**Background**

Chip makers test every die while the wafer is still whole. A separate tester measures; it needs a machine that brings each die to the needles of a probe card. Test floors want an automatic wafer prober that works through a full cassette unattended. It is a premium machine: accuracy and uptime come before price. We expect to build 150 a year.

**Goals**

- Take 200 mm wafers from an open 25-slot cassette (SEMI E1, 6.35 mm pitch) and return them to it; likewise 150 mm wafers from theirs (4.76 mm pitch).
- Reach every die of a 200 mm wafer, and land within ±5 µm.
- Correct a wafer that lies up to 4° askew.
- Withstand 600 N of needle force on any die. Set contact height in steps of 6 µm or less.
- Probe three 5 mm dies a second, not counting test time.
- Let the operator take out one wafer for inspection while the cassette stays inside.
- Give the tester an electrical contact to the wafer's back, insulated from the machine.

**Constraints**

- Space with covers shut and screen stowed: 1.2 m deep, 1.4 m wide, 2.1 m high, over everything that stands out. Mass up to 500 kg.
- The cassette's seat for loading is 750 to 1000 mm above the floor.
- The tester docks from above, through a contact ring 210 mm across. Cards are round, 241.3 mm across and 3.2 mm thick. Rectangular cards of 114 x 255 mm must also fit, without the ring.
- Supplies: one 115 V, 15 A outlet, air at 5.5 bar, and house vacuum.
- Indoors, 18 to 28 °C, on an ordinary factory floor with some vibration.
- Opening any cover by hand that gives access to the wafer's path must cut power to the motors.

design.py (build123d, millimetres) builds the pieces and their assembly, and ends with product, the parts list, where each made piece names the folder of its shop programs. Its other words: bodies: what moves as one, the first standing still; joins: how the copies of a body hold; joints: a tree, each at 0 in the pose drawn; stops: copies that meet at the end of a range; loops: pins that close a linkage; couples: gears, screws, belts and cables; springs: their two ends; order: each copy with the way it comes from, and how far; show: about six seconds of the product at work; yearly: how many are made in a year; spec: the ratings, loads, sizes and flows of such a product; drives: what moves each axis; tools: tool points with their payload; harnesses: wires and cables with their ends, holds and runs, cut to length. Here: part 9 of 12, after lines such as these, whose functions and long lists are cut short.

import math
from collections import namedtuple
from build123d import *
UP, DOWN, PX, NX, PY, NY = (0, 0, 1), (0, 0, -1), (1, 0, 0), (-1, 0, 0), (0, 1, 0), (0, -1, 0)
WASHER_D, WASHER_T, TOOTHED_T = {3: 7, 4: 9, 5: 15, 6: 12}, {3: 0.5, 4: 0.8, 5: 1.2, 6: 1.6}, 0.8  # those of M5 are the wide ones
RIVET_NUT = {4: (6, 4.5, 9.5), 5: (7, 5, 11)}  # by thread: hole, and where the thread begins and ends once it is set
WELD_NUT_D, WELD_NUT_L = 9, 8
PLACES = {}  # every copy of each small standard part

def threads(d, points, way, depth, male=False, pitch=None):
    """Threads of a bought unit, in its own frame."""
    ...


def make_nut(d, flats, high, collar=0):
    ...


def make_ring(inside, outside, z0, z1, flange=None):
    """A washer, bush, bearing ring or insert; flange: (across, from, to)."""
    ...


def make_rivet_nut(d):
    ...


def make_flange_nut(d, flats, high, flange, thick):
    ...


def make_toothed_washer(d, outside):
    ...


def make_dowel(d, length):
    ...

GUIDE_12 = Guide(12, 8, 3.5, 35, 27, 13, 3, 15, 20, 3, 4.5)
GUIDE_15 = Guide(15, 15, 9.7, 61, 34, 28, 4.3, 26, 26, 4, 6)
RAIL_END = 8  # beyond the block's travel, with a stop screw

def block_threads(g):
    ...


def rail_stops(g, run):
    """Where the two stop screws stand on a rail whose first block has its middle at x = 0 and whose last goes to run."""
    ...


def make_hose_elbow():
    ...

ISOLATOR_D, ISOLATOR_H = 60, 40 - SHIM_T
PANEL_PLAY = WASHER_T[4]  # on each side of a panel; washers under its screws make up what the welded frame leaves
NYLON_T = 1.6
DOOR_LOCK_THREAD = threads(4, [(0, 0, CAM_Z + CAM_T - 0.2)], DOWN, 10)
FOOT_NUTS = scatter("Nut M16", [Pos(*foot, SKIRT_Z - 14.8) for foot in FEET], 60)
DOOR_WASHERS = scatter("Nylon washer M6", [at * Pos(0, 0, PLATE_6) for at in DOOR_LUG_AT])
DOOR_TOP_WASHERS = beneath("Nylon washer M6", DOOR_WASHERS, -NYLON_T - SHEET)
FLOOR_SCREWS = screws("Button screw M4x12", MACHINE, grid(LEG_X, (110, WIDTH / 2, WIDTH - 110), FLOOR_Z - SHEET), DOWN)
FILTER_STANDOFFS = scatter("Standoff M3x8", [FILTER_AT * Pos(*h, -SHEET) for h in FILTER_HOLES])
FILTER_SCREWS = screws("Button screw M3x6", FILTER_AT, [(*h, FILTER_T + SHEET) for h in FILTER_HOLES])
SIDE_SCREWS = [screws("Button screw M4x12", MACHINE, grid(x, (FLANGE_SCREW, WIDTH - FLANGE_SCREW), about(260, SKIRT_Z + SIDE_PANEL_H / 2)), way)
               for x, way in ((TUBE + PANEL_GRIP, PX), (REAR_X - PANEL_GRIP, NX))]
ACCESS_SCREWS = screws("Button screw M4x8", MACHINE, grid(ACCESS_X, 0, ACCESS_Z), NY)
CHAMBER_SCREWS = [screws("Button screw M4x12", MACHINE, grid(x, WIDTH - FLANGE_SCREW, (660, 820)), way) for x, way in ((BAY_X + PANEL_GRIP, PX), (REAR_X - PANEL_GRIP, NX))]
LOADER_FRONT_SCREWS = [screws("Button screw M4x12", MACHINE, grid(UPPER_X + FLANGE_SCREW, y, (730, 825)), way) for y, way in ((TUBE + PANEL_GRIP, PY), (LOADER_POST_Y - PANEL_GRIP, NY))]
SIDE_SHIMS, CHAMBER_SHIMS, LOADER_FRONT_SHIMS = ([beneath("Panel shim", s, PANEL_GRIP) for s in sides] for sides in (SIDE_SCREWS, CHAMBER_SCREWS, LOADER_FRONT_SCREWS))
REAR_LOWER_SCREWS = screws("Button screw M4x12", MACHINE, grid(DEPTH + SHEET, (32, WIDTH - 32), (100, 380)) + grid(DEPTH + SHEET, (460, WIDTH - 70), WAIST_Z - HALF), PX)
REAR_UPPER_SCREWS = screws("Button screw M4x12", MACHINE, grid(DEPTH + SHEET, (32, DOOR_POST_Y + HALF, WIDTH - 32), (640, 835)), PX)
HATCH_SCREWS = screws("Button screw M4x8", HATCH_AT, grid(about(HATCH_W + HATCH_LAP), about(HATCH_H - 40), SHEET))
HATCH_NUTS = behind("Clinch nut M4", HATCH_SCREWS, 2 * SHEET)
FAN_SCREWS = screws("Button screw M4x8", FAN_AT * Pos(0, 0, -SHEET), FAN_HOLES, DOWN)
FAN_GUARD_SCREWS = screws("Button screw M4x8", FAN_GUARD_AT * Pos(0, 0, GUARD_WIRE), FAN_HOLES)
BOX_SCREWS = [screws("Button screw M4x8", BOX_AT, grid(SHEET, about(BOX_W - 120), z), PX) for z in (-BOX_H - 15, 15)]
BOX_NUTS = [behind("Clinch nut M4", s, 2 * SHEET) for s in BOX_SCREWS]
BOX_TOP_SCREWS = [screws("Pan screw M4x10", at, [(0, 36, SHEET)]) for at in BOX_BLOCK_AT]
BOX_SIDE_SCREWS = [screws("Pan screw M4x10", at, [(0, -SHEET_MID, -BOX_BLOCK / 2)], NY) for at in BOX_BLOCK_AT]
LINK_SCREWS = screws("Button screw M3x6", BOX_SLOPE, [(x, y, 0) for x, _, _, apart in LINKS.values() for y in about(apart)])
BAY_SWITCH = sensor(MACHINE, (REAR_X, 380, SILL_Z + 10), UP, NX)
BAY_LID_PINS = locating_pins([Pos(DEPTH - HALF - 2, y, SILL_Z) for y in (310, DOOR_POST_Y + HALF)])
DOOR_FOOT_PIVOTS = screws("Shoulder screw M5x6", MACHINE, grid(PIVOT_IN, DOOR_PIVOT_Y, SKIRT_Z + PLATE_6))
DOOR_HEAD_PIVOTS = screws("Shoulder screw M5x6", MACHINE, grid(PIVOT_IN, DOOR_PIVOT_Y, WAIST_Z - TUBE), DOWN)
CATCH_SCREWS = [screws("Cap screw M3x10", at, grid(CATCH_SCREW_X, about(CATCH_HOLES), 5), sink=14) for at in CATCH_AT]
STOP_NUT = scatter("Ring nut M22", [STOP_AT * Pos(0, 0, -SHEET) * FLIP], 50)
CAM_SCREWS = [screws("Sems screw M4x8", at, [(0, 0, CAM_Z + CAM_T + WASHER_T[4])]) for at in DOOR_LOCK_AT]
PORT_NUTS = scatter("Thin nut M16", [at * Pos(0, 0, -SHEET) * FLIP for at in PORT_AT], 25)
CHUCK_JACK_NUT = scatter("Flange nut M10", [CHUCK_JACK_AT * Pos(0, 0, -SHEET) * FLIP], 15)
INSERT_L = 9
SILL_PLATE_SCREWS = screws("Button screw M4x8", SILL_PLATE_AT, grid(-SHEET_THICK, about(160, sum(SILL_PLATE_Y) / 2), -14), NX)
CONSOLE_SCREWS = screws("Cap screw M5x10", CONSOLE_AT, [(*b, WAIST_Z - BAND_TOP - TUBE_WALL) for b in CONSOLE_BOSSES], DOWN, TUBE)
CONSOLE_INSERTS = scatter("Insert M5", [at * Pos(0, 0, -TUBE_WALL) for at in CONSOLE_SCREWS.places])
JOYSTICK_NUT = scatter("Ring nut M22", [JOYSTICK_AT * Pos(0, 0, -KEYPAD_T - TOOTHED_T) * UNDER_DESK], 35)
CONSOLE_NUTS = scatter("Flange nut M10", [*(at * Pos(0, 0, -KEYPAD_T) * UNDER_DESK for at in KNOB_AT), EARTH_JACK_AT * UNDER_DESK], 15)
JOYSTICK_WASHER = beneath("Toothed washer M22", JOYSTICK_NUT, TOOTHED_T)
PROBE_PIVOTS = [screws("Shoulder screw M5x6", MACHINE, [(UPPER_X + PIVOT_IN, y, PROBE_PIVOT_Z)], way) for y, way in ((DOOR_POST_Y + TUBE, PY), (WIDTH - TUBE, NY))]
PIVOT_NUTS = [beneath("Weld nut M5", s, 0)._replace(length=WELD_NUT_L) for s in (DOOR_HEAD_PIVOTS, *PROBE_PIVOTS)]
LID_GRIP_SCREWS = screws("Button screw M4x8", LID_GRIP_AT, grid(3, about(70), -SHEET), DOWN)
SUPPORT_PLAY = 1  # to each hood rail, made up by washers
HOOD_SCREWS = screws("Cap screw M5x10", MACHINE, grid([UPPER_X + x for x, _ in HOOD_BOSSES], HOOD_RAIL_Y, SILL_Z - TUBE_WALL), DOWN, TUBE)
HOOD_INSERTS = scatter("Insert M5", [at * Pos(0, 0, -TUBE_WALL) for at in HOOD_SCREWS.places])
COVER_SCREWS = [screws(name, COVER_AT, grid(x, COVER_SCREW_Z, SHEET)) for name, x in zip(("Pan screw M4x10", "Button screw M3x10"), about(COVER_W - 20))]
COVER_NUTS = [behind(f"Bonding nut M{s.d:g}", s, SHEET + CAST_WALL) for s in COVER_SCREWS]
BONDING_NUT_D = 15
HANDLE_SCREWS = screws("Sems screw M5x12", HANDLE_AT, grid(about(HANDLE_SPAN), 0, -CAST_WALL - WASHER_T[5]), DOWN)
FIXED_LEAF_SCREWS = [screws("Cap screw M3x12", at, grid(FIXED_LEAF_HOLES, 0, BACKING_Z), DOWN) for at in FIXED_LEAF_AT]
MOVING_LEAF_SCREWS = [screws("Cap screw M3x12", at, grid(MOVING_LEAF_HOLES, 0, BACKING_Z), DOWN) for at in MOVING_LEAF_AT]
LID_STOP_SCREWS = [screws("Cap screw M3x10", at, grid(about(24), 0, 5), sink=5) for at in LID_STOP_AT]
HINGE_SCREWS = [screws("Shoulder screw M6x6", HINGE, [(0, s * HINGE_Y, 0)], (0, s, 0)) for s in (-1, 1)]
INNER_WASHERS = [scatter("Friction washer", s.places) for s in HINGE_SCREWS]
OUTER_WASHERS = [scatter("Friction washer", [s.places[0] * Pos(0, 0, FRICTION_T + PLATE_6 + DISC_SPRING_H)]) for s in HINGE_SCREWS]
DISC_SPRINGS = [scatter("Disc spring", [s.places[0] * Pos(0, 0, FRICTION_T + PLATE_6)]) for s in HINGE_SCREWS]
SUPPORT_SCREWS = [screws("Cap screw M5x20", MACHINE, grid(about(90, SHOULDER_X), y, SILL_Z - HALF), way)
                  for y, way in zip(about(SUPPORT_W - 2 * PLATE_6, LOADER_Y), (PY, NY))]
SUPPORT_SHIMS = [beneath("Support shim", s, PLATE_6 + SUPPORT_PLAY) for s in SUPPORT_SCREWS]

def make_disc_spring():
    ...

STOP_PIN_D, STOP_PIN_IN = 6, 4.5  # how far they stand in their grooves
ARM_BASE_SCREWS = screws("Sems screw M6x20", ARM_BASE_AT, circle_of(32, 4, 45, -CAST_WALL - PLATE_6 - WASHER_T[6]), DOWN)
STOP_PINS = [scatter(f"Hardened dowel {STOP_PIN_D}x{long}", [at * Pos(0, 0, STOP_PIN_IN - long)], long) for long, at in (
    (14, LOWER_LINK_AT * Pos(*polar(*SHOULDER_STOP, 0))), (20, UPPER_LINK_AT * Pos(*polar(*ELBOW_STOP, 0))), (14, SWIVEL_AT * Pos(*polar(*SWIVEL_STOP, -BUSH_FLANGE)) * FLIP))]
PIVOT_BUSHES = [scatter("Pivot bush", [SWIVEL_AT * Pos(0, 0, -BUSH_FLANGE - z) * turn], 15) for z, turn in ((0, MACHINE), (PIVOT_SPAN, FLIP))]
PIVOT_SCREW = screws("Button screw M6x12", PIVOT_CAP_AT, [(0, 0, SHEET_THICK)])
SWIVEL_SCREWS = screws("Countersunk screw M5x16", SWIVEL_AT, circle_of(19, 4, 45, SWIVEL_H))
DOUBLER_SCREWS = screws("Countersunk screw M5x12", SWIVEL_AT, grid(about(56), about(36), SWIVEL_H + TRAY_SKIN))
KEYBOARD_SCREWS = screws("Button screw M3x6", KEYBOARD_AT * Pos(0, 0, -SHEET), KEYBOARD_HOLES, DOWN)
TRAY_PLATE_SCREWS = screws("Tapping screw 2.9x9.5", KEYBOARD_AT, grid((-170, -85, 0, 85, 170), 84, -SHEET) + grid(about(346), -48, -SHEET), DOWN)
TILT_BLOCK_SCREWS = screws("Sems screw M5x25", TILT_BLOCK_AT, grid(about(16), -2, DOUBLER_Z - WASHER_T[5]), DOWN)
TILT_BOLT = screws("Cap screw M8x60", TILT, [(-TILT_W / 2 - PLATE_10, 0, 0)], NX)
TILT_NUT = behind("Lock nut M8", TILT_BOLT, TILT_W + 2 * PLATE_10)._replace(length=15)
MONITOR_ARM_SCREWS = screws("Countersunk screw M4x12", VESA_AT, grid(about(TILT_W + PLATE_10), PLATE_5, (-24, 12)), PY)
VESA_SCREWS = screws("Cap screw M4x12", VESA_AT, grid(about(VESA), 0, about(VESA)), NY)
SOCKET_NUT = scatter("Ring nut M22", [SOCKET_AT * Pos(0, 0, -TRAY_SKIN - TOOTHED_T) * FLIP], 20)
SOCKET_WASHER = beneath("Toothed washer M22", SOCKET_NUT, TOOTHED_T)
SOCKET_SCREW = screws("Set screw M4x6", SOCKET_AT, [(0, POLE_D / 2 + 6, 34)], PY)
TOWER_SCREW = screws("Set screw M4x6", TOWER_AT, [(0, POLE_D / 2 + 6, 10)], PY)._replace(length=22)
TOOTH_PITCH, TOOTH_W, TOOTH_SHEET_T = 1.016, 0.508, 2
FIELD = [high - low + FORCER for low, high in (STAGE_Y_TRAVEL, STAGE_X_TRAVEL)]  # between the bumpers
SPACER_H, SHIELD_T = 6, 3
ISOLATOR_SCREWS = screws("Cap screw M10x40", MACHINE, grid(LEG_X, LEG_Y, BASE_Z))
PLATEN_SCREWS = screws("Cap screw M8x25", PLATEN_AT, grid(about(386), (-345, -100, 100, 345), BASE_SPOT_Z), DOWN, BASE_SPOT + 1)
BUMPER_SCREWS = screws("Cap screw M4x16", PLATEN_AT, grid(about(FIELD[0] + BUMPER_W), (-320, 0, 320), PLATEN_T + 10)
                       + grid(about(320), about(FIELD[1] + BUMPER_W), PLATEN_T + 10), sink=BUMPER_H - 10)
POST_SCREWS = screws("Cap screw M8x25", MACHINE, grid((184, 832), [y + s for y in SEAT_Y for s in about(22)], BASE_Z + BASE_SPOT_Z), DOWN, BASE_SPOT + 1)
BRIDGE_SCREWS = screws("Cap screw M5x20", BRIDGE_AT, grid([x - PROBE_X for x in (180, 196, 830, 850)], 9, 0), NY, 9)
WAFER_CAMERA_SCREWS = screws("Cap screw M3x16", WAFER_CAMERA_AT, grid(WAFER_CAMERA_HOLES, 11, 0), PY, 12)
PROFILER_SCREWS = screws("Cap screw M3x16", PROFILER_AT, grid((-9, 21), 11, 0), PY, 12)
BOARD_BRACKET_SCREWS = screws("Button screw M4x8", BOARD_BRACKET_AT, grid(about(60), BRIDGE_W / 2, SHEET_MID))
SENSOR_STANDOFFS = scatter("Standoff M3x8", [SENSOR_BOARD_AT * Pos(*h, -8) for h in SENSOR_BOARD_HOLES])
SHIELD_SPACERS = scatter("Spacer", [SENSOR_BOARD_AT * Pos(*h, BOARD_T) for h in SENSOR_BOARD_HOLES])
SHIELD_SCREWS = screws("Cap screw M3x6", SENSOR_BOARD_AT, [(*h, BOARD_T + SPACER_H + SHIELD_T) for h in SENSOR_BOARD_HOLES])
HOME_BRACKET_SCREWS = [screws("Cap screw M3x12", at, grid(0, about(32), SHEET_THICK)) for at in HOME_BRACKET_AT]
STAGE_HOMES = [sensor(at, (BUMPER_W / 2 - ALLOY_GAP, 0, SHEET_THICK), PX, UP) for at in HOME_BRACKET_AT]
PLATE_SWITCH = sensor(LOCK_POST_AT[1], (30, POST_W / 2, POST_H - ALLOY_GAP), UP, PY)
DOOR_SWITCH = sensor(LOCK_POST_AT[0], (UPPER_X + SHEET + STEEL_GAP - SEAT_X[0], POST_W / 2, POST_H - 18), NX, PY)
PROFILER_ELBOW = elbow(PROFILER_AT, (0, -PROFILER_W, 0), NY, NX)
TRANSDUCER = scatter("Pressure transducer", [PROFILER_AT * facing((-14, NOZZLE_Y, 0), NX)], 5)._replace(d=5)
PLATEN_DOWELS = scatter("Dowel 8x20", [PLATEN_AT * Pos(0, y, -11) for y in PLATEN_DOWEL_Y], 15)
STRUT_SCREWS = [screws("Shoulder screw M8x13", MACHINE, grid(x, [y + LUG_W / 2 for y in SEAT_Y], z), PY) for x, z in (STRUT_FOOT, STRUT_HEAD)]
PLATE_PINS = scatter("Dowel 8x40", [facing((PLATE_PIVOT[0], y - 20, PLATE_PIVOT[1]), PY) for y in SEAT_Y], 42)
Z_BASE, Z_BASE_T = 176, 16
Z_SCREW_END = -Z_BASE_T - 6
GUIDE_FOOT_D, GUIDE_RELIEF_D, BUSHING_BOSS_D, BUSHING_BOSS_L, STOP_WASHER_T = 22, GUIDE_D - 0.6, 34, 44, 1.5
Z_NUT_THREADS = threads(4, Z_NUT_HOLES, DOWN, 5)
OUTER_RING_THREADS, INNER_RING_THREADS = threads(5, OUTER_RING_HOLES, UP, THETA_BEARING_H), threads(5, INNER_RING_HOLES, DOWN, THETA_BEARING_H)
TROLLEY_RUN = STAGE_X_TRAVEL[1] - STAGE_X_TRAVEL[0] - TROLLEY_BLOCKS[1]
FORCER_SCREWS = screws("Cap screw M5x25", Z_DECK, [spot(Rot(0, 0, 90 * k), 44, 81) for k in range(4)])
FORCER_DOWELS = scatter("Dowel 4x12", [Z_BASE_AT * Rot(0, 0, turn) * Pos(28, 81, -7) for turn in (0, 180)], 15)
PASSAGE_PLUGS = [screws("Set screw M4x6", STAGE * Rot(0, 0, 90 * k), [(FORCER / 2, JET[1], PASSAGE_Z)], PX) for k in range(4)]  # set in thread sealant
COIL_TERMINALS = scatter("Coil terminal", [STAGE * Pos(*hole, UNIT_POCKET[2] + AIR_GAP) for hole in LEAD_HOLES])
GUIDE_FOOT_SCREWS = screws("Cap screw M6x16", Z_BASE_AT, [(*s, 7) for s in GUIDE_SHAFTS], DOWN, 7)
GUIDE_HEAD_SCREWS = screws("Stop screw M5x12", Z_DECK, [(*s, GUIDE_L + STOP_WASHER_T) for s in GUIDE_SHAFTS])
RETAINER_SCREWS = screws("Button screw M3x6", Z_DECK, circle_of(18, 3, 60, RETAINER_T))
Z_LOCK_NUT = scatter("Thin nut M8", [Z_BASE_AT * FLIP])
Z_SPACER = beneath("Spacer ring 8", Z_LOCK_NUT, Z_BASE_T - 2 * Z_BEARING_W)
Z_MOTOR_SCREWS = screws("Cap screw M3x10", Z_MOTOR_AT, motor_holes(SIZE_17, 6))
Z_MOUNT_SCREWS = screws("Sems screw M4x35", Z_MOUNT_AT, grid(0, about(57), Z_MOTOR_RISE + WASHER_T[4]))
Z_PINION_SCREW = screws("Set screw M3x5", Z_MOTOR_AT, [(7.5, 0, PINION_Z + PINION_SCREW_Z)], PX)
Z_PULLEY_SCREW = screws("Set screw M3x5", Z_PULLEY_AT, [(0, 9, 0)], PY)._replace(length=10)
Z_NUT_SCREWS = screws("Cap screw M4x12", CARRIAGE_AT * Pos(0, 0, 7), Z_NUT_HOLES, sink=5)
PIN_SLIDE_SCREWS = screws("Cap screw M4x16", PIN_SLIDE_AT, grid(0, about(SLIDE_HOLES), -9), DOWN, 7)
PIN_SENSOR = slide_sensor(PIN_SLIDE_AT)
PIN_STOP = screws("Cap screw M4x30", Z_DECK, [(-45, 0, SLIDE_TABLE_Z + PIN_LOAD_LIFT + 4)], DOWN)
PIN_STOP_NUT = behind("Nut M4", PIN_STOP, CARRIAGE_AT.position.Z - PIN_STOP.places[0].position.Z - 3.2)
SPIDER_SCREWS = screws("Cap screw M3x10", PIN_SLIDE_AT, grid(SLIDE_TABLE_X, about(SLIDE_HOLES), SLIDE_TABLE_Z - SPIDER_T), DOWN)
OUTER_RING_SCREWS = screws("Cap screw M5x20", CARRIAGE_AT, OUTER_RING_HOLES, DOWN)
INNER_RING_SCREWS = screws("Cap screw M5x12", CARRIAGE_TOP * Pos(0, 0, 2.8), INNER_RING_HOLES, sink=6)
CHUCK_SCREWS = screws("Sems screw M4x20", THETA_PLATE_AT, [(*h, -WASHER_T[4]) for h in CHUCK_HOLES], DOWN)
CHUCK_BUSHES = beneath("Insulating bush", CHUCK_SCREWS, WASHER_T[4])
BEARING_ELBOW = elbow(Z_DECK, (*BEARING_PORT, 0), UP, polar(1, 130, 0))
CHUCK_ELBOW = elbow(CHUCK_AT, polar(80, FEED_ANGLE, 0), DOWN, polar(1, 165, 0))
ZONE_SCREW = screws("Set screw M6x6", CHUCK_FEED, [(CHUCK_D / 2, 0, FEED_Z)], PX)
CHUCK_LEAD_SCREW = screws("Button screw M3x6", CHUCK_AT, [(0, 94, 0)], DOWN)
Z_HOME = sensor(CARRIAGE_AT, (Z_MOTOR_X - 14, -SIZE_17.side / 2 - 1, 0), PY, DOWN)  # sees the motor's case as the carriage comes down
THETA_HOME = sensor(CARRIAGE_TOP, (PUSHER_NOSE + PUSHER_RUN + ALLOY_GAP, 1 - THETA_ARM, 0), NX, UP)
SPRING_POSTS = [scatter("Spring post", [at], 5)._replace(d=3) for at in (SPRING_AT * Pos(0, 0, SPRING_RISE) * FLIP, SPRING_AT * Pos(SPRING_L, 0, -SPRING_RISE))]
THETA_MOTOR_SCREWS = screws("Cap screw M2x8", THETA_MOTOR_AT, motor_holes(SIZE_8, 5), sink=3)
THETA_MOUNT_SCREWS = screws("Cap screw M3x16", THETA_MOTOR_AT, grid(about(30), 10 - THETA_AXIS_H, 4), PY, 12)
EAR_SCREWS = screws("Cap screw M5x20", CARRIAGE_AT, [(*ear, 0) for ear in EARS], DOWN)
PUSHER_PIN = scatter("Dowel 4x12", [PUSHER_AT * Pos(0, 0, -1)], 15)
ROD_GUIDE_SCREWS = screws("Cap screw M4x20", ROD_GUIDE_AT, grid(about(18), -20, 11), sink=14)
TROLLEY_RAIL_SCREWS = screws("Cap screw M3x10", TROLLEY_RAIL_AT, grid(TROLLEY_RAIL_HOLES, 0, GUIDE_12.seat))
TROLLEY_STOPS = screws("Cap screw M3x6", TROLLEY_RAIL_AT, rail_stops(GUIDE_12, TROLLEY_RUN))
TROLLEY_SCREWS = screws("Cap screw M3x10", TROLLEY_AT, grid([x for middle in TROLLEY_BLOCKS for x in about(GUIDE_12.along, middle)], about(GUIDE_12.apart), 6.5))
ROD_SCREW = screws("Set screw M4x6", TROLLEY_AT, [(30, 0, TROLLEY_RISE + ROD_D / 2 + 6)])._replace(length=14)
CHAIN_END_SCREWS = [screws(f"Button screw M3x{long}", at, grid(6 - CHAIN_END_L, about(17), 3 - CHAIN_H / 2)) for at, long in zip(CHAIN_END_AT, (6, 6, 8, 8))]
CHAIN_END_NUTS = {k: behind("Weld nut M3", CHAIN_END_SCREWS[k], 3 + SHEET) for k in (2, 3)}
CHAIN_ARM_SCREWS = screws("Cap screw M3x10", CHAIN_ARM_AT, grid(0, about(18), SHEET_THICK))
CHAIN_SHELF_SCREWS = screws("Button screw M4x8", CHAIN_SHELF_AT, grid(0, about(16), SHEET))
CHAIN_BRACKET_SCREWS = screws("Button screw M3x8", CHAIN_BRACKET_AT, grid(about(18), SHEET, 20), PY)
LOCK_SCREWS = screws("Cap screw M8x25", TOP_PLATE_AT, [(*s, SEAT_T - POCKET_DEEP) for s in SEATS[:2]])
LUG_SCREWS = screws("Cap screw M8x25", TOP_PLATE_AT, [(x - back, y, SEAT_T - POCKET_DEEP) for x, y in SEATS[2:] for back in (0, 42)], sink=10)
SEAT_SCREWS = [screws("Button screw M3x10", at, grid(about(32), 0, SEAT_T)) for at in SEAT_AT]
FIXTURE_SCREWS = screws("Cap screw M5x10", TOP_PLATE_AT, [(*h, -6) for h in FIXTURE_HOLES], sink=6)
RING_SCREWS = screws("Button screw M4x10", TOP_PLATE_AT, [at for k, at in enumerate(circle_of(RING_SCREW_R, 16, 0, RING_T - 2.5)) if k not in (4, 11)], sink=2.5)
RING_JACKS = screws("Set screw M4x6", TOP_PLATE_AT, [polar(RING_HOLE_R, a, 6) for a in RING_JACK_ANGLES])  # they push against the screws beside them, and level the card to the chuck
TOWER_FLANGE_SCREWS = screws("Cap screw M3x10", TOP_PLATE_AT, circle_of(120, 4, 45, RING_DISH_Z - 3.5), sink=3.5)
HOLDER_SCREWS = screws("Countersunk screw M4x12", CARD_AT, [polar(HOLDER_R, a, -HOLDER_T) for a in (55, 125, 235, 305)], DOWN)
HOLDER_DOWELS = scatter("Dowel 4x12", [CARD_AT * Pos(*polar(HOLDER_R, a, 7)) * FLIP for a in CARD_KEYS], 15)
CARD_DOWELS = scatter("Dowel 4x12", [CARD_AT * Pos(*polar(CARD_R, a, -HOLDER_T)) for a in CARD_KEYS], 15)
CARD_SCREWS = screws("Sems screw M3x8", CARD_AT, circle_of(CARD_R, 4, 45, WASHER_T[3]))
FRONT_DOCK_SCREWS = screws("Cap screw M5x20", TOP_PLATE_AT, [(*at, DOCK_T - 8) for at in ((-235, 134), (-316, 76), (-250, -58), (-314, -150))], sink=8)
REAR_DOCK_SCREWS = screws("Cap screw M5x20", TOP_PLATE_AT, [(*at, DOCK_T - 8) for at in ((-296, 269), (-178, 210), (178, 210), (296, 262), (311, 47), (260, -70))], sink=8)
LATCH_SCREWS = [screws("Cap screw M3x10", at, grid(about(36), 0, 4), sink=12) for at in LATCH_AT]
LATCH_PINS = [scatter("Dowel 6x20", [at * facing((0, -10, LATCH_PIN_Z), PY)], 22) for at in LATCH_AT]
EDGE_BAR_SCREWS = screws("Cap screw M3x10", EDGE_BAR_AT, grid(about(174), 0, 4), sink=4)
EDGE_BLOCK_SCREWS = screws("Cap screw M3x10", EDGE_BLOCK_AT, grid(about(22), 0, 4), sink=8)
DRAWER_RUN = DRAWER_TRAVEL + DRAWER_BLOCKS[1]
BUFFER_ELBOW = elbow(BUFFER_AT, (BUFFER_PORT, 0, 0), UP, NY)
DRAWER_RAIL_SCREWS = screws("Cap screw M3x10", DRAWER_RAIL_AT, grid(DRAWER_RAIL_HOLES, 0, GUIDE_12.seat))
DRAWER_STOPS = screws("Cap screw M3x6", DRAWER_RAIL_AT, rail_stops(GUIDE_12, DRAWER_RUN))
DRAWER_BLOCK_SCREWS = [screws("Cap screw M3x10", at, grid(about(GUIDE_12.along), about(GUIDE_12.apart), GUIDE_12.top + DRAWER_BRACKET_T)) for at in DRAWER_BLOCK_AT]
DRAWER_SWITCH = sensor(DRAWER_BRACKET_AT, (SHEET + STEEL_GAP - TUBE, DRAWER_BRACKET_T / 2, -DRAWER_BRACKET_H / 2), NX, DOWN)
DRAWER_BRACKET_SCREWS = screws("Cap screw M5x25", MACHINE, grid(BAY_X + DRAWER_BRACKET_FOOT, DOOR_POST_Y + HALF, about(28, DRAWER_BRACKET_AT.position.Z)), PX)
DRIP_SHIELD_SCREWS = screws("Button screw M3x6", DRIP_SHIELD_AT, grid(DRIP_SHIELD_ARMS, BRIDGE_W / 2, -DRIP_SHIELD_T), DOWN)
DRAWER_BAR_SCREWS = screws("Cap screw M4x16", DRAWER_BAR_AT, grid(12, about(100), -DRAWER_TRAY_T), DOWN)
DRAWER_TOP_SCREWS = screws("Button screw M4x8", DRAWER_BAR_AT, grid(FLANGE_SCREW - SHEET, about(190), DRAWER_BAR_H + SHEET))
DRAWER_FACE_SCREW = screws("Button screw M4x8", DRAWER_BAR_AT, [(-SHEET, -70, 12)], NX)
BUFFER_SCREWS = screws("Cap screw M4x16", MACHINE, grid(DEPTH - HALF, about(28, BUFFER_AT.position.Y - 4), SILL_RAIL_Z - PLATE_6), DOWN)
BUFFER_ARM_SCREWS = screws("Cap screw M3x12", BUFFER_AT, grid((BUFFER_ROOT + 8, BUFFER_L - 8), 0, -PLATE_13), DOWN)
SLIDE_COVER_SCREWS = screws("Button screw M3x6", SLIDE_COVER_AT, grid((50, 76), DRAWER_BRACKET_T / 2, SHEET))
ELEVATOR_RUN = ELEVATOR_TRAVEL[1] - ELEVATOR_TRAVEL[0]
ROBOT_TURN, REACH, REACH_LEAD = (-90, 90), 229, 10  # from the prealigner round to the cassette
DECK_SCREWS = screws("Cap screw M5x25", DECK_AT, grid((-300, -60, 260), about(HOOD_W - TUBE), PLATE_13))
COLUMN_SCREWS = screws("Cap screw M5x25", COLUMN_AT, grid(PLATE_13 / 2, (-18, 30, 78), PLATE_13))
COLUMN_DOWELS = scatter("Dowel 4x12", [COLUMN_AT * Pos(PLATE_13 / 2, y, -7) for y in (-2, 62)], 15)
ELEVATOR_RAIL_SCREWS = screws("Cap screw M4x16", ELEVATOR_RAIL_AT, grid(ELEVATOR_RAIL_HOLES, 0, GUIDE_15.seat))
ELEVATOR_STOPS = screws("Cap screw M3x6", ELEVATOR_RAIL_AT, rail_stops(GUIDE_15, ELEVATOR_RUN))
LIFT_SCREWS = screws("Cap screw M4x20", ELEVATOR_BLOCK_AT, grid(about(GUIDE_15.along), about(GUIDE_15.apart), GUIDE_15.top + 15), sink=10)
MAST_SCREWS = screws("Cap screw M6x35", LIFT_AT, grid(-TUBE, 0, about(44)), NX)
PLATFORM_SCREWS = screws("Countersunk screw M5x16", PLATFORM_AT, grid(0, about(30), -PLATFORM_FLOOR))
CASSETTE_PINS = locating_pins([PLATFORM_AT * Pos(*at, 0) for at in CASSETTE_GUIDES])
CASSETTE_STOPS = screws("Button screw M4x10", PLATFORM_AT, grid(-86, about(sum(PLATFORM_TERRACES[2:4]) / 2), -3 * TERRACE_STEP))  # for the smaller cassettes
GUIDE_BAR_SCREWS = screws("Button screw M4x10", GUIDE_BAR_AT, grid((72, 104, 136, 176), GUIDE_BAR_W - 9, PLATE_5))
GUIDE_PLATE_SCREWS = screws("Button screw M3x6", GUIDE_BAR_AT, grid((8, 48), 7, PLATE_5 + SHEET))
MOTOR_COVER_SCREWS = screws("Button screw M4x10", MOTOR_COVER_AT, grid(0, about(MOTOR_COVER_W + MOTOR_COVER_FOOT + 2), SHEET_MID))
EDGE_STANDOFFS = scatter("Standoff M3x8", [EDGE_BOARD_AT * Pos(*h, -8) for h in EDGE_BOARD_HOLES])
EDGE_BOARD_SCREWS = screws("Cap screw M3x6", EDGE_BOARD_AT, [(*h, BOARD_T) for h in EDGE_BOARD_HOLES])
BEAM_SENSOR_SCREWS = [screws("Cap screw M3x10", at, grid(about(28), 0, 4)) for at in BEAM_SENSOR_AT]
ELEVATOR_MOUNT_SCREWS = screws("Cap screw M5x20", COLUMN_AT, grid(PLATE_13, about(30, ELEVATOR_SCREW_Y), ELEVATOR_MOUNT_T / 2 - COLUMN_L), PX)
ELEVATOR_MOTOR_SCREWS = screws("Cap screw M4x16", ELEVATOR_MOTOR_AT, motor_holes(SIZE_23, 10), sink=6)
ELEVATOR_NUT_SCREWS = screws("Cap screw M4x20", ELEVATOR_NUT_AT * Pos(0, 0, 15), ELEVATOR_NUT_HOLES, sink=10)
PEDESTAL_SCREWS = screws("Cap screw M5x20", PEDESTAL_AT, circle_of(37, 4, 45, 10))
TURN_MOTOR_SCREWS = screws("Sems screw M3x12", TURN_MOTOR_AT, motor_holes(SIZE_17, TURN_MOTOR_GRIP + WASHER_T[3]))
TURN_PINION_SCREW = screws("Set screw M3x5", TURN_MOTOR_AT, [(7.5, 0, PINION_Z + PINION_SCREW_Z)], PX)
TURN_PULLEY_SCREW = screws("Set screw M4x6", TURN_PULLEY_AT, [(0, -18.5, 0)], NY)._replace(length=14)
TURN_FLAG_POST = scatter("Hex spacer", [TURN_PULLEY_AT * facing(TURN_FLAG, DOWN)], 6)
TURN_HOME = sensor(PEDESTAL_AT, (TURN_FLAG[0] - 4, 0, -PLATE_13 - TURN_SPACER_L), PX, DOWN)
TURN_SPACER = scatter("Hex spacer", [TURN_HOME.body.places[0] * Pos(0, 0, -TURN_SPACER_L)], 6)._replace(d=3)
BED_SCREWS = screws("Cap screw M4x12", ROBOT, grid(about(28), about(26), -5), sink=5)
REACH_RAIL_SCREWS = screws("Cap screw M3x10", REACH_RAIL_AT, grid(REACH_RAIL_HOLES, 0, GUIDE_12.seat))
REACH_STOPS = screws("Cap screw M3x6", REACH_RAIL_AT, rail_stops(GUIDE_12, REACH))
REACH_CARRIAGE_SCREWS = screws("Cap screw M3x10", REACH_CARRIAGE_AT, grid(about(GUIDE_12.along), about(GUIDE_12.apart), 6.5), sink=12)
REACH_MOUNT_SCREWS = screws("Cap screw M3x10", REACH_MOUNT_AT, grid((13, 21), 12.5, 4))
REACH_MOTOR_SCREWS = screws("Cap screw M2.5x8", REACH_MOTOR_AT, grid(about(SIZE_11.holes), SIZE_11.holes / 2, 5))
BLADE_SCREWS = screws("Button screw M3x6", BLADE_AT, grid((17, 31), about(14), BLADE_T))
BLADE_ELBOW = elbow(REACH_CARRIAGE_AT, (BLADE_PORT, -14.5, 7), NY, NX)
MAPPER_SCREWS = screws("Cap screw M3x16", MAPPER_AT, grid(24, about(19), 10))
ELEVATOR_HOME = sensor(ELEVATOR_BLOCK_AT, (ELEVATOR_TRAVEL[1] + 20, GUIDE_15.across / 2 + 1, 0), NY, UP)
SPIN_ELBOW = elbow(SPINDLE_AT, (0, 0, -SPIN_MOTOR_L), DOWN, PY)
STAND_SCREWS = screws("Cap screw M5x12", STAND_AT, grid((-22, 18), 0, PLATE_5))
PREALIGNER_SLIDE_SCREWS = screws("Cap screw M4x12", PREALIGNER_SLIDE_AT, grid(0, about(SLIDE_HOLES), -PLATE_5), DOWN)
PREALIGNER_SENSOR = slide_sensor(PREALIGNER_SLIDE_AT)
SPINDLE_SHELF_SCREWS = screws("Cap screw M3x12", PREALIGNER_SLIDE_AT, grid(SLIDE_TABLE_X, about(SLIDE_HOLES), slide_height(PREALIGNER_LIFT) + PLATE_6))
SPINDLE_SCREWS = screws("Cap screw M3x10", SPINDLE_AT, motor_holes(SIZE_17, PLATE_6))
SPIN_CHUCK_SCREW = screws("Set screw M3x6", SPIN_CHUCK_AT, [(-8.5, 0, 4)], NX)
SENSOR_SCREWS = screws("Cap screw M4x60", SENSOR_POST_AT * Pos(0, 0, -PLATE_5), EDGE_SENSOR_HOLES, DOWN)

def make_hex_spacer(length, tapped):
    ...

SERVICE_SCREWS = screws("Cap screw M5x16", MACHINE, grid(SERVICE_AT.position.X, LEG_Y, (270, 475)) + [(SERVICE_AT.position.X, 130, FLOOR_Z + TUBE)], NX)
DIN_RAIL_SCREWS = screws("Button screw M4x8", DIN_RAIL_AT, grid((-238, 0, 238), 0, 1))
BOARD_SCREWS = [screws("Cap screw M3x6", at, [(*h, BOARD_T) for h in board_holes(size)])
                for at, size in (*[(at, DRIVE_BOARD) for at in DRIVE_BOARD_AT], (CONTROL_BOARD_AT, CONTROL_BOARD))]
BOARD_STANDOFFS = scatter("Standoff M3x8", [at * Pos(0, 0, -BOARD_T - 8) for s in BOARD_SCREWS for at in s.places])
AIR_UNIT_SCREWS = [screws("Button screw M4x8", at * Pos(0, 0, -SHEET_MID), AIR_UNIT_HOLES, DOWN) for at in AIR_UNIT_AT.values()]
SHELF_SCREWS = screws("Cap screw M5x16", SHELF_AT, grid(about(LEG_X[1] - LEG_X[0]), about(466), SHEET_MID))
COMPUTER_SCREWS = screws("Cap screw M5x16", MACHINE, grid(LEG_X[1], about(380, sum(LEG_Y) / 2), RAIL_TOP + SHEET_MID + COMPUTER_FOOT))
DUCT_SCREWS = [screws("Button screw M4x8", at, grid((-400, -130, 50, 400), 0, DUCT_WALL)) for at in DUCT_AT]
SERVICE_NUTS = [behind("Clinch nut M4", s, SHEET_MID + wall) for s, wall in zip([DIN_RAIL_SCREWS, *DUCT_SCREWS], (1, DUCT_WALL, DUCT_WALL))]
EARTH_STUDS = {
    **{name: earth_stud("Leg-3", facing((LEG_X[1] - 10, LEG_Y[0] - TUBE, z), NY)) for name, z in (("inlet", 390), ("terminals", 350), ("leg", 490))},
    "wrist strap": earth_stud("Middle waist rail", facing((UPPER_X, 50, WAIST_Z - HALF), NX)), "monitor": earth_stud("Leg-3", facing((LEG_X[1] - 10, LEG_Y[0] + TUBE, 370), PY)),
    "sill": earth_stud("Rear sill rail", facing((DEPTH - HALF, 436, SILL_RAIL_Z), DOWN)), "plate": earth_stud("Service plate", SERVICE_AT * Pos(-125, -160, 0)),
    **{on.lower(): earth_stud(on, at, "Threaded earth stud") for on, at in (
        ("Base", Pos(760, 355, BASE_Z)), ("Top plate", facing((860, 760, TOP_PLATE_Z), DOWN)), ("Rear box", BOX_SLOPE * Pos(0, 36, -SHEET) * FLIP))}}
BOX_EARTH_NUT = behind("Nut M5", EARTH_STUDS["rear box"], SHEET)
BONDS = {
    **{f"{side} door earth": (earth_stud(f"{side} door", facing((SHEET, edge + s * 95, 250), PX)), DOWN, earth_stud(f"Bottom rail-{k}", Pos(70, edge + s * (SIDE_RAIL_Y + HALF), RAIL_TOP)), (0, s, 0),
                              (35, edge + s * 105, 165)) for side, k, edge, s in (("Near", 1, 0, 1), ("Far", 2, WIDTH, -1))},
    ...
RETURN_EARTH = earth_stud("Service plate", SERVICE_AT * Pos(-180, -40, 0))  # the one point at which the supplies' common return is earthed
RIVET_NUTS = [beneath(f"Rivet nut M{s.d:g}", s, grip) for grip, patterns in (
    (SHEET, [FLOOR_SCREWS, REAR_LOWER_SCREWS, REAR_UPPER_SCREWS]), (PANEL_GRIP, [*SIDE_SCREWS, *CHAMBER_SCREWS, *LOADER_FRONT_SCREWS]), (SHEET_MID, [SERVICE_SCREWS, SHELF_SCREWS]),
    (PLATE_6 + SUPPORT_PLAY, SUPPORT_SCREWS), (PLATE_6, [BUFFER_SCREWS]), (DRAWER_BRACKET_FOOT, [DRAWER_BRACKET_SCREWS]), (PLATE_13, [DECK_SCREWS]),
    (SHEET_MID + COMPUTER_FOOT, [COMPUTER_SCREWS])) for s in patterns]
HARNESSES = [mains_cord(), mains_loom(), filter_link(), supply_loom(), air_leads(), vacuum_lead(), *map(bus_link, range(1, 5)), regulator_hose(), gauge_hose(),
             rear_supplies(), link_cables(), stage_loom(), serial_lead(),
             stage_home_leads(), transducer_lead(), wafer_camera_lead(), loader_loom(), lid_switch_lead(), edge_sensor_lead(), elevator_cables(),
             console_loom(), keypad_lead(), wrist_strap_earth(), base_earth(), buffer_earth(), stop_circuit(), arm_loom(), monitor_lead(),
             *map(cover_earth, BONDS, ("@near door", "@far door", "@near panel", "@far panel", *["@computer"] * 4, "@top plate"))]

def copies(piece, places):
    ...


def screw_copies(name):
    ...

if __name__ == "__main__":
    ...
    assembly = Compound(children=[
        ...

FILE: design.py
        *copies(make_hose_elbow(), PLACES["Hose elbow"]),  # Hose elbow

        *screw_copies("Button screw M3x6"),  # Button screw M3x6
        *screw_copies("Button screw M3x8"),  # Button screw M3x8
        *screw_copies("Button screw M3x10"),  # Button screw M3x10
        *screw_copies("Button screw M4x8"),  # Button screw M4x8
        *screw_copies("Button screw M4x10"),  # Button screw M4x10
        *screw_copies("Button screw M4x12"),  # Button screw M4x12
        *screw_copies("Button screw M6x12"),  # Button screw M6x12
        *screw_copies("Cap screw M2x8"),  # Cap screw M2x8
        *screw_copies("Cap screw M2.5x8"),  # Cap screw M2.5x8
        *screw_copies("Cap screw M3x6"),  # Cap screw M3x6
        *screw_copies("Cap screw M3x10"),  # Cap screw M3x10
        *screw_copies("Cap screw M3x12"),  # Cap screw M3x12
        *screw_copies("Cap screw M3x16"),  # Cap screw M3x16
        *screw_copies("Cap screw M4x12"),  # Cap screw M4x12
        *screw_copies("Cap screw M4x16"),  # Cap screw M4x16
        *screw_copies("Cap screw M4x20"),  # Cap screw M4x20
        *screw_copies("Cap screw M4x30"),  # Cap screw M4x30
        *screw_copies("Cap screw M4x60"),  # Cap screw M4x60
        *screw_copies("Cap screw M5x10"),  # Cap screw M5x10
        *screw_copies("Cap screw M5x12"),  # Cap screw M5x12
        *screw_copies("Cap screw M5x16"),  # Cap screw M5x16
        *screw_copies("Cap screw M5x20"),  # Cap screw M5x20
        *screw_copies("Cap screw M5x25"),  # Cap screw M5x25
        *screw_copies("Cap screw M6x16"),  # Cap screw M6x16
        *screw_copies("Cap screw M6x35"),  # Cap screw M6x35
        *screw_copies("Cap screw M8x25"),  # Cap screw M8x25
        *screw_copies("Cap screw M8x60"),  # Cap screw M8x60
        *screw_copies("Cap screw M10x40"),  # Cap screw M10x40
        *screw_copies("Countersunk screw M4x12"),  # Countersunk screw M4x12
        *screw_copies("Countersunk screw M5x12"),  # Countersunk screw M5x12
        *screw_copies("Countersunk screw M5x16"),  # Countersunk screw M5x16
        *screw_copies("Pan screw M4x10"),  # Pan screw M4x10
        *screw_copies("Sems screw M3x8"),  # Sems screw M3x8
        *screw_copies("Sems screw M3x12"),  # Sems screw M3x12
        *screw_copies("Sems screw M4x8"),  # Sems screw M4x8
        *screw_copies("Sems screw M4x20"),  # Sems screw M4x20
        *screw_copies("Sems screw M4x35"),  # Sems screw M4x35
        *screw_copies("Sems screw M5x12"),  # Sems screw M5x12
        *screw_copies("Sems screw M5x25"),  # Sems screw M5x25
        *screw_copies("Sems screw M6x20"),  # Sems screw M6x20
        *screw_copies("Set screw M3x5"),  # Set screw M3x5
        *screw_copies("Set screw M3x6"),  # Set screw M3x6
        *screw_copies("Set screw M4x6"),  # Set screw M4x6
        *screw_copies("Set screw M6x6"),  # Set screw M6x6
        *screw_copies("Shoulder screw M5x6"),  # Shoulder screw M5x6
        *screw_copies("Shoulder screw M6x6"),  # Shoulder screw M6x6
        *screw_copies("Shoulder screw M8x13"),  # Shoulder screw M8x13
        *screw_copies("Tapping screw 2.9x9.5"),  # Tapping screw 2.9x9.5
        *copies(make_nut(3, 6.5, 3), PLACES["Weld nut M3"]),  # Weld nut M3
        *copies(make_flange_nut(3, 5.5, 3, BONDING_NUT_D, 1), PLACES["Bonding nut M3"]),  # Bonding nut M3
        *copies(make_flange_nut(4, 7, 4, BONDING_NUT_D, 1), PLACES["Bonding nut M4"]),  # Bonding nut M4
        *copies(make_nut(4, 7, 3.2), PLACES["Nut M4"]),  # Nut M4
        *copies(make_nut(5, 8, 4.7), PLACES["Nut M5"]),  # Nut M5
        *copies(make_nut(16, 24, 14.8), PLACES["Nut M16"]),  # Nut M16
        *copies(make_nut(8, 13, 4), PLACES["Thin nut M8"]),  # Thin nut M8
        *copies(make_flange_nut(10, 14, 5, 17, 1), PLACES["Flange nut M10"]),  # Flange nut M10
        *copies(make_nut(16, 24, 8), PLACES["Thin nut M16"]),  # Thin nut M16
        *copies(make_nut(8, 13, 6.8, 2.4), PLACES["Lock nut M8"]),  # Lock nut M8
        *copies(make_nut(22, 27, 5), PLACES["Ring nut M22"]),  # Ring nut M22
        *copies(make_ring(4, 7.9, 0, 2, (5.4, -0.9, 0)), PLACES["Clinch nut M4"]),  # Clinch nut M4
        *copies(make_rivet_nut(4), PLACES["Rivet nut M4"]),  # Rivet nut M4
        *copies(make_rivet_nut(5), PLACES["Rivet nut M5"]),  # Rivet nut M5
        *copies(make_ring(5, WELD_NUT_D, -WELD_NUT_L, 0), PLACES["Weld nut M5"]),  # Weld nut M5
        *copies(make_ring(5, 6, -INSERT_L, 0), PLACES["Insert M5"]),  # Insert M5
        *copies(make_ring(3, 4.2, 0, 8), PLACES["Standoff M3x8"]),  # Standoff M3x8
        *copies(make_hex_spacer(SPACER_H, 4), PLACES["Spacer"]),  # Spacer
        *copies(make_ring(4.3, 11, 0, PANEL_PLAY), PLACES["Panel shim"]),  # Panel shim
        *copies(make_ring(5.3, 13, 0, SUPPORT_PLAY), PLACES["Support shim"]),  # Support shim
        *copies(make_toothed_washer(22, 30), PLACES["Toothed washer M22"]),  # Toothed washer M22
        *copies(make_ring(6.4, 12, 0, NYLON_T), PLACES["Nylon washer M6"]),  # Nylon washer M6
        *copies(make_disc_spring(), PLACES["Disc spring"]),  # Disc spring
        *copies(make_ring(8.1, 12, 0, 2), PLACES["Spacer ring 8"]),  # Spacer ring 8
        *copies(make_dowel(4, 12), PLACES["Dowel 4x12"]),  # Dowel 4x12
        *copies(make_dowel(6, 20), PLACES["Dowel 6x20"]),  # Dowel 6x20
        *copies(make_dowel(8, 20), PLACES["Dowel 8x20"]),  # Dowel 8x20
        *copies(make_dowel(8, 40), PLACES["Dowel 8x40"]),  # Dowel 8x40
        *copies(make_dowel(STOP_PIN_D, 14), PLACES["Hardened dowel 6x14"]),  # Hardened dowel 6x14
        *copies(make_dowel(STOP_PIN_D, 20), PLACES["Hardened dowel 6x20"]),  # Hardened dowel 6x20
    ])

# ---------------------------------------------------------------- what each piece is

PAINT, GREY_PAINT, BLACK, BARE = "#dfe1d8 paint", "#cfd1c6 paint", "black anodised aluminium", "aluminium"
ALUMINIUM, STAINLESS, ACETAL = "aluminium 6061-T6", "stainless steel 304", "acetal (POM)"
STEEL, BRASS, BRONZE, ALLOY = ("bearing steel 100Cr6", "steel"), ("brass C360", "chrome"), ("sintered bronze", "bronze"), (ALUMINIUM, BARE)
BLACK_PLASTIC, GREY_PLASTIC, RUBBER = ("ABS", "black plastic"), ("ABS", "#a3a399 plastic"), ("rubber", "black rubber")
MOTOR, ZINC = ("steel DC01", "black paint"), ("steel DC01", "zinc steel")
STANDARDS = {"Cap": "ISO4762", "Button": "ISO7380", "Countersunk": "ISO10642", "Pan": "ISO7045", "Set": "ISO4026", "Tapping": "TAPPING",
             "Nut": "ISO4032", "Lock": "ISO7040", "Clinch": "CLINCH", "Standoff": "STANDOFF", "Washer": "ISO7089", "Nylon": "NYLON", "Dowel": "ISO2338"}
# These kinds clamp thin metal on moving axes, plastic or a turning shaft; they come with a locking patch (DIN 267-28).
PATCHED = ("Button screw M3x6", "Button screw M3x8", "Button screw M4x8", "Button screw M6x12", "Cap screw M3x12", "Cap screw M4x12", "Cap screw M4x16", "Cap screw M4x20",
           "Cap screw M5x12", "Cap screw M5x16", "Countersunk screw M5x16", "Set screw M3x5", "Set screw M3x6", "Set screw M4x6", "Set screw M6x6")


def made(material, finish, *names, **more):
    return {name: {"folder": name.lower().replace(" ", "_"), "material": material, "finish": finish, **more} for name in names}


def bought(article, *parts, **more):
    """The parts of one article: name, grams, (material, finish), and its threads if it has any."""
    return {name: {"bought": article, "grams": grams, "material": material, "finish": finish, **({"threads": listed[0]} if listed else {}), **more}
            for name, grams, (material, finish), *listed in parts}


def stud(d, start, end, pitch=None, male=True):
    """A thread on a piece's z axis."""
    return threads(d, [(0, 0, start)], UP, end - start, male, pitch)


def guide(name, g, run, grams_per_mm, block_grams, *more):
    length = run + g.long + 2 * RAIL_END
    return bought(f"profile rail guide size {g.wide}, {length} long", (f"{name} rail", round(length * grams_per_mm), STEEL, threads(3, rail_stops(g, run), DOWN, 7)),
                  (f"{name} block", block_grams, STEEL, block_threads(g)), *more)


PIECES = {
    **made("mild steel S235", GREY_PAINT, "Front post", "Near rear post", "Far rear post", "Bottom rail", "Cross rail", "Leg", "Near waist rail", "Far waist rail",
           "Front waist rail", "Rear waist rail", "Middle waist rail", "Deck rail", "Near corner post", "Loader post", "Door post", "Far corner post", "Rear bay post",
           "Rear sill rail", "Sill plate", "Front sill rail", "Desk rail", "Foot plate", "Leg cap", "Door lug", "Panel strip", "Arm base", "Tray doubler"),
    **made("steel DC01", PAINT, "Floor pan", "Side panel", "Access panel", "Chamber panel", "Side pod", "Loader front", "Rear lower panel", "Rear upper panel", "Rear hatch",
           "Near door", "Far door", "Probe door", "Bay lid", "Hood cover", "Drawer front", "Tray plate"),
    **made("galvanised steel DX51D", "zinc steel", "Service plate", "Computer shelf", "Filter frame"),
    **made("foam", "black rubber", "Filter mat"),
    **made("mild steel S235", "black paint", "Arm support", "Hood rail"),
    **made("ABS", "black plastic", "Side lining", "Rear lining"),
    **made("mild steel S235", PAINT, "Lid stiffener"),
    **made("mild steel S235", "steel", "Platen"),
    **made("cast iron", "dark grey paint", "Base"),
    **made("cast polyurethane", GREY_PAINT, "Console", "Keyboard tray"),
    **made("cast polyurethane", GREY_PAINT, "Hood", "Loader lid", inside="black paint"),
    **made("aluminium 5052-H32", "#00707a paint", "Band"),
    **made("aluminium 5052-H32", BARE, "Rear box", "Box cheek", "Board bracket", "Prealigner stand", "Motor cover", "Guide bar"),
    **made(STAINLESS, "stainless steel", "Slide cover", "Guide plate"),
    **made(ALUMINIUM, GREY_PAINT, "Lower link", "Upper link", "Tilt block", "Monitor arm", "Monitor plate", "Lid grip"),
    **made(ALUMINIUM, PAINT, "Top plate", "Ring insert"),
    **made(ALUMINIUM, BARE, "Box block", "Buffer arm", "Forcer housing", "Z base", "Z motor mount", "Cable trolley", "Theta mount", "Theta pusher",
           "Edge bar", "Edge block", "Drawer tray", "Elevator column", "Elevator mount", "Elevator carriage"),
    **made(ALUMINIUM, BLACK, "Lock post", "Hinge post", "Bridge", "Profiler", "Z carriage", "Pin spider", "Theta plate", "Pad post", "Card holder", "Drawer bar",
           "Buffer bracket", "Drawer bracket", "Loader deck", "Elevator mast", "Robot pedestal", "Robot bed", "Reach mount", "Reach carriage",
           "Spindle shelf", "Sensor post"),
    **made(ALUMINIUM, "#8d8f88 paint", "Fixed leaf", "Moving leaf"),
    **made(ALUMINIUM, "gold", "Chuck top"),
    **made(STAINLESS, "chrome", "Lid handle", "Tower pole"),
    **made(STAINLESS, "chrome", "Pole socket", threads=stud(22, -3, -17, 1)),
    **made(STAINLESS, "stainless steel", "Cable rod", "Chain arm", "Chain shelf", "Chain bracket", "Lift pin", "Robot shaft", "Dock latch", "Bearing retainer",
           "Hinge backing", "Home bracket", "Levelling shim", "Drip shield"),
    **made("bearing steel 100Cr6", "steel", "Guide shaft"),
    **made("steel C45", "blackened steel", "Elbow pin"),
    **made("steel C45", GREY_PAINT, "Swivel hub"),
    **made("mild steel S235", "blackened steel", "Seat plate", "Hinge lug", "Pivot cap"),
    **made("phosphor bronze", "bronze", "Friction washer"),
    **made(ACETAL, "white plastic", "Lid stop", "Rod guide"),
    **made(ACETAL, "black plastic", "Long bumper", "Short bumper", "Front dock cover", "Rear dock cover"),
    **made("electrical steel NO20", "steel", "Motor core"),
    **made("copper winding", "copper", "Motor coil"),
    **made("cast epoxy", "black plastic", "Motor potting"),
    **made("ceramic Al2O3", "white ceramic", "Wafer blade", "Cleaning pad", "Chuck insulator"),
    **made("PEEK", "#b9a88c plastic", "Spin chuck"),
    **made(ALUMINIUM, "dark grey anodised aluminium", "Cassette platform"),
    **made("PC", "clear", "Board shield"),
    **made("FR4", "green plastic", "Sensor board", "Edge board", "Drive board", "Control board"),

    **{name: {"bought": f"{STANDARDS[name.split()[0]]} {name.split()[-1]}" + " with nylon patch" * (name in PATCHED)} for name in PLACES if name.split()[0] in STANDARDS},
    "Button screw M4x10": {"bought": "ISO7380 M4x10 A2", "material": STAINLESS, "finish": "stainless steel"},
    **{name: {"bought": article} for name, article in (
        ("Thin nut M8", "ISO4035 M8"), ("Thin nut M16", "ISO4035 M16x1"), ("Insert M5", f"INSERT M5x{INSERT_L}"),
        ("Inner ring 608", "BEARING 608"), ("Outer ring 608", "BEARING 608"), ("Inner ring 6805", "BEARING 6805"), ("Outer ring 6805", "BEARING 6805"))},
    **bought("precision shoulder screw 6 x 5, thread M5 x 6, with nylon patch", ("Shoulder screw M5x6", 5, STEEL, stud(5, 0, -6))),
    **bought("precision shoulder screw 8 x 12, short thread M6 x 6, with nylon patch", ("Shoulder screw M6x6", 11, STEEL, stud(6, 0, -6))),
    **bought("disc spring 23 x 8.2 x 0.8, free height 1.55", ("Disc spring", 2.3, STEEL)),
    **bought("shoulder screw ISO 7379 10 x 12, M8, with nylon patch", ("Shoulder screw M8x13", 22, STEEL, stud(8, 0, -13))),
    **{name: part for d, (_, start, long) in RIVET_NUT.items() for name, part in bought(
        f"knurled blind rivet nut M{d}, small countersunk head", (f"Rivet nut M{d}", d - 3, ZINC, stud(d, -start, -long, male=False)), set=True).items()},
    **bought("round weld-in nut M5, 9 x 8", ("Weld nut M5", 2.8, ("mild steel S235", GREY_PAINT), stud(5, 0, -WELD_NUT_L, male=False))),
    **bought("hardened dowel ISO 8734 6 x 14", ("Hardened dowel 6x14", 3.1, STEEL)),
    **bought("hardened dowel ISO 8734 6 x 20", ("Hardened dowel 6x20", 4.4, STEEL)),
    **bought("panel nut M22 x 1", ("Ring nut M22", 9, BRASS, stud(22, 0, 5, 1, False))),
    **bought("nylon hexagon spacer M3 x 6, male and female", ("Spacer", 0.2, ("PA6", "white plastic"), stud(3, 0, -6) + stud(3, SPACER_H, SPACER_H - 4, male=False))),
    **bought(f"self-adhesive stainless shim washer 4.3 x 11 x {PANEL_PLAY}", ("Panel shim", 0.5, (STAINLESS, "stainless steel"))),
    **bought(f"self-adhesive stainless shim washer 5.3 x 13 x {SUPPORT_PLAY}", ("Support shim", 0.9, (STAINLESS, "stainless steel"))),
    **{name: part for d in (3, 4) for name, part in bought(
        f"bonding nut M{d} on a plate of {BONDING_NUT_D}", (f"Bonding nut M{d}", 2, ZINC, stud(d, 0, d, male=False))).items()},
    **bought("hexagon weld nut M3, stainless", ("Weld nut M3", 0.7, (STAINLESS, "stainless steel"), stud(3, 0, 3, male=False))),
    **{name: part for d, long, grams in ((3, 8, 0.9), (3, 12, 1.1), (4, 8, 2), (4, 20, 3), (4, 35, 4), (5, 12, 4.5), (5, 25, 6.4), (6, 20, 7.5)) for name, part in bought(
        f"socket screw and washer assembly M{d} x {long}, with nylon patch", (f"Sems screw M{d}x{long}", grams, ("steel C45", "zinc steel"), stud(d, -WASHER_T[d], -long))).items()},
    **bought("panel lock nut M10 x 0.75 with serrated flange", ("Flange nut M10", 4, ZINC, stud(10, 0, 5, 0.75, False))),
    **bought("toothed lock washer for a panel bush M22", ("Toothed washer M22", 1.8, ("spring steel", "zinc steel"))),
    **bought("spacer ring 8 x 12 x 2", ("Spacer ring 8", 1, STEEL)),
    **bought("flanged bronze bush 32 x 38 x 60", ("Shoulder bush", 140, BRONZE)),
    **bought("flanged bronze bush 20 x 24 x 40", ("Elbow bush", 43, BRONZE)),
    **bought("flanged bronze bush 20 x 24 x 10", ("Pivot bush", 15, BRONZE)),

    **bought("long linear ball bushing 16 x 26 x 68, two ball sets, preloaded", ("Ball bushing", 130, STEEL)),
    **bought("socket screw M5 x 12 with captive washer 20 x 1.5, with nylon patch", ("Stop screw M5x12", 6.7, ("steel C45", "zinc steel"), stud(5, -STOP_WASHER_T, -12))),
    **bought("angular contact ball bearing 708, 8 x 22 x 7, matched for light preload", ("Inner ring 708", 4, STEEL), ("Outer ring 708", 8, STEEL)),
    **bought("crossed roller bearing 55 x 120 x 15", ("Theta outer ring", 620, STEEL, OUTER_RING_THREADS), ("Theta inner ring", 380, STEEL, INNER_RING_THREADS)),
    **bought(f"waffle platen sheet for planar stepper motors {FIELD[0]} x {FIELD[1]} x {TOOTH_SHEET_T}, etched square teeth {TOOTH_W} at a pitch of {TOOTH_PITCH}, epoxy filled, lapped",
             ("Tooth sheet", 4700, ("steel DC01", "steel"))),
    **bought("levelling foot M16, pad 70", ("Foot", 520, ZINC, stud(16, 29, 105))),
    **bought("rubber isolator 60 x 40, M10, 70 Shore A, 620 N/mm", ("Isolator", 230, RUBBER, stud(10, 0, -12) + stud(10, ISOLATOR_H, ISOLATOR_H - 12, male=False))),
    **bought("gas spring 8 x 18, stroke 80, 500 N", ("Gas spring", 110, MOTOR), ("Gas spring rod", 70, STEEL)),
    **bought("gas spring 8 x 18, stroke 80, 500 N, with locking tube", ("Locking gas spring", 110, MOTOR), ("Locking gas spring rod", 125, STEEL)),
    **bought("snap-in flush pull 56 x 106 with a quarter-turn key lock", ("Door pull", 20, BLACK_PLASTIC), ("Door lock", 26, ("zinc", "black paint"), DOOR_LOCK_THREAD)),
    **bought("flat cam 50 for a quarter-turn lock, square 8", ("Lock cam", 24, ZINC)),
    **bought("snap-in flush pull 98 x 38", ("Flush pull", 11, BLACK_PLASTIC)),
    **bought("clamp lever M6 x 20", ("Clamp lever", 30, BLACK_PLASTIC, stud(6, 20, 0))),
    **bought("double magnet catch, 40 N", ("Magnet catch", 30, BLACK_PLASTIC)),
    **guide("Trolley", GUIDE_12, TROLLEY_RUN, 0.65, 34, ("Trolley lubricator", 0.3, BLACK_PLASTIC)),
    **guide("Drawer", GUIDE_12, DRAWER_RUN, 0.65, 34, ("Drawer lubricator", 0.3, BLACK_PLASTIC)),
    **guide("Reach", GUIDE_12, REACH, 0.65, 34),
    **guide("Elevator", GUIDE_15, ELEVATOR_RUN, 1.45, 180),
    **bought("block magnet N35, 4 x 56 x 12", ("Motor magnet", 20, ("magnet NdFeB", "chrome"))),
    **bought("ground ball screw 10 x 2 with nut", ("Z screw", 52, STEEL, stud(8, -Z_BASE_T, Z_SCREW_END)), ("Z nut", 55, STEEL, Z_NUT_THREADS)),
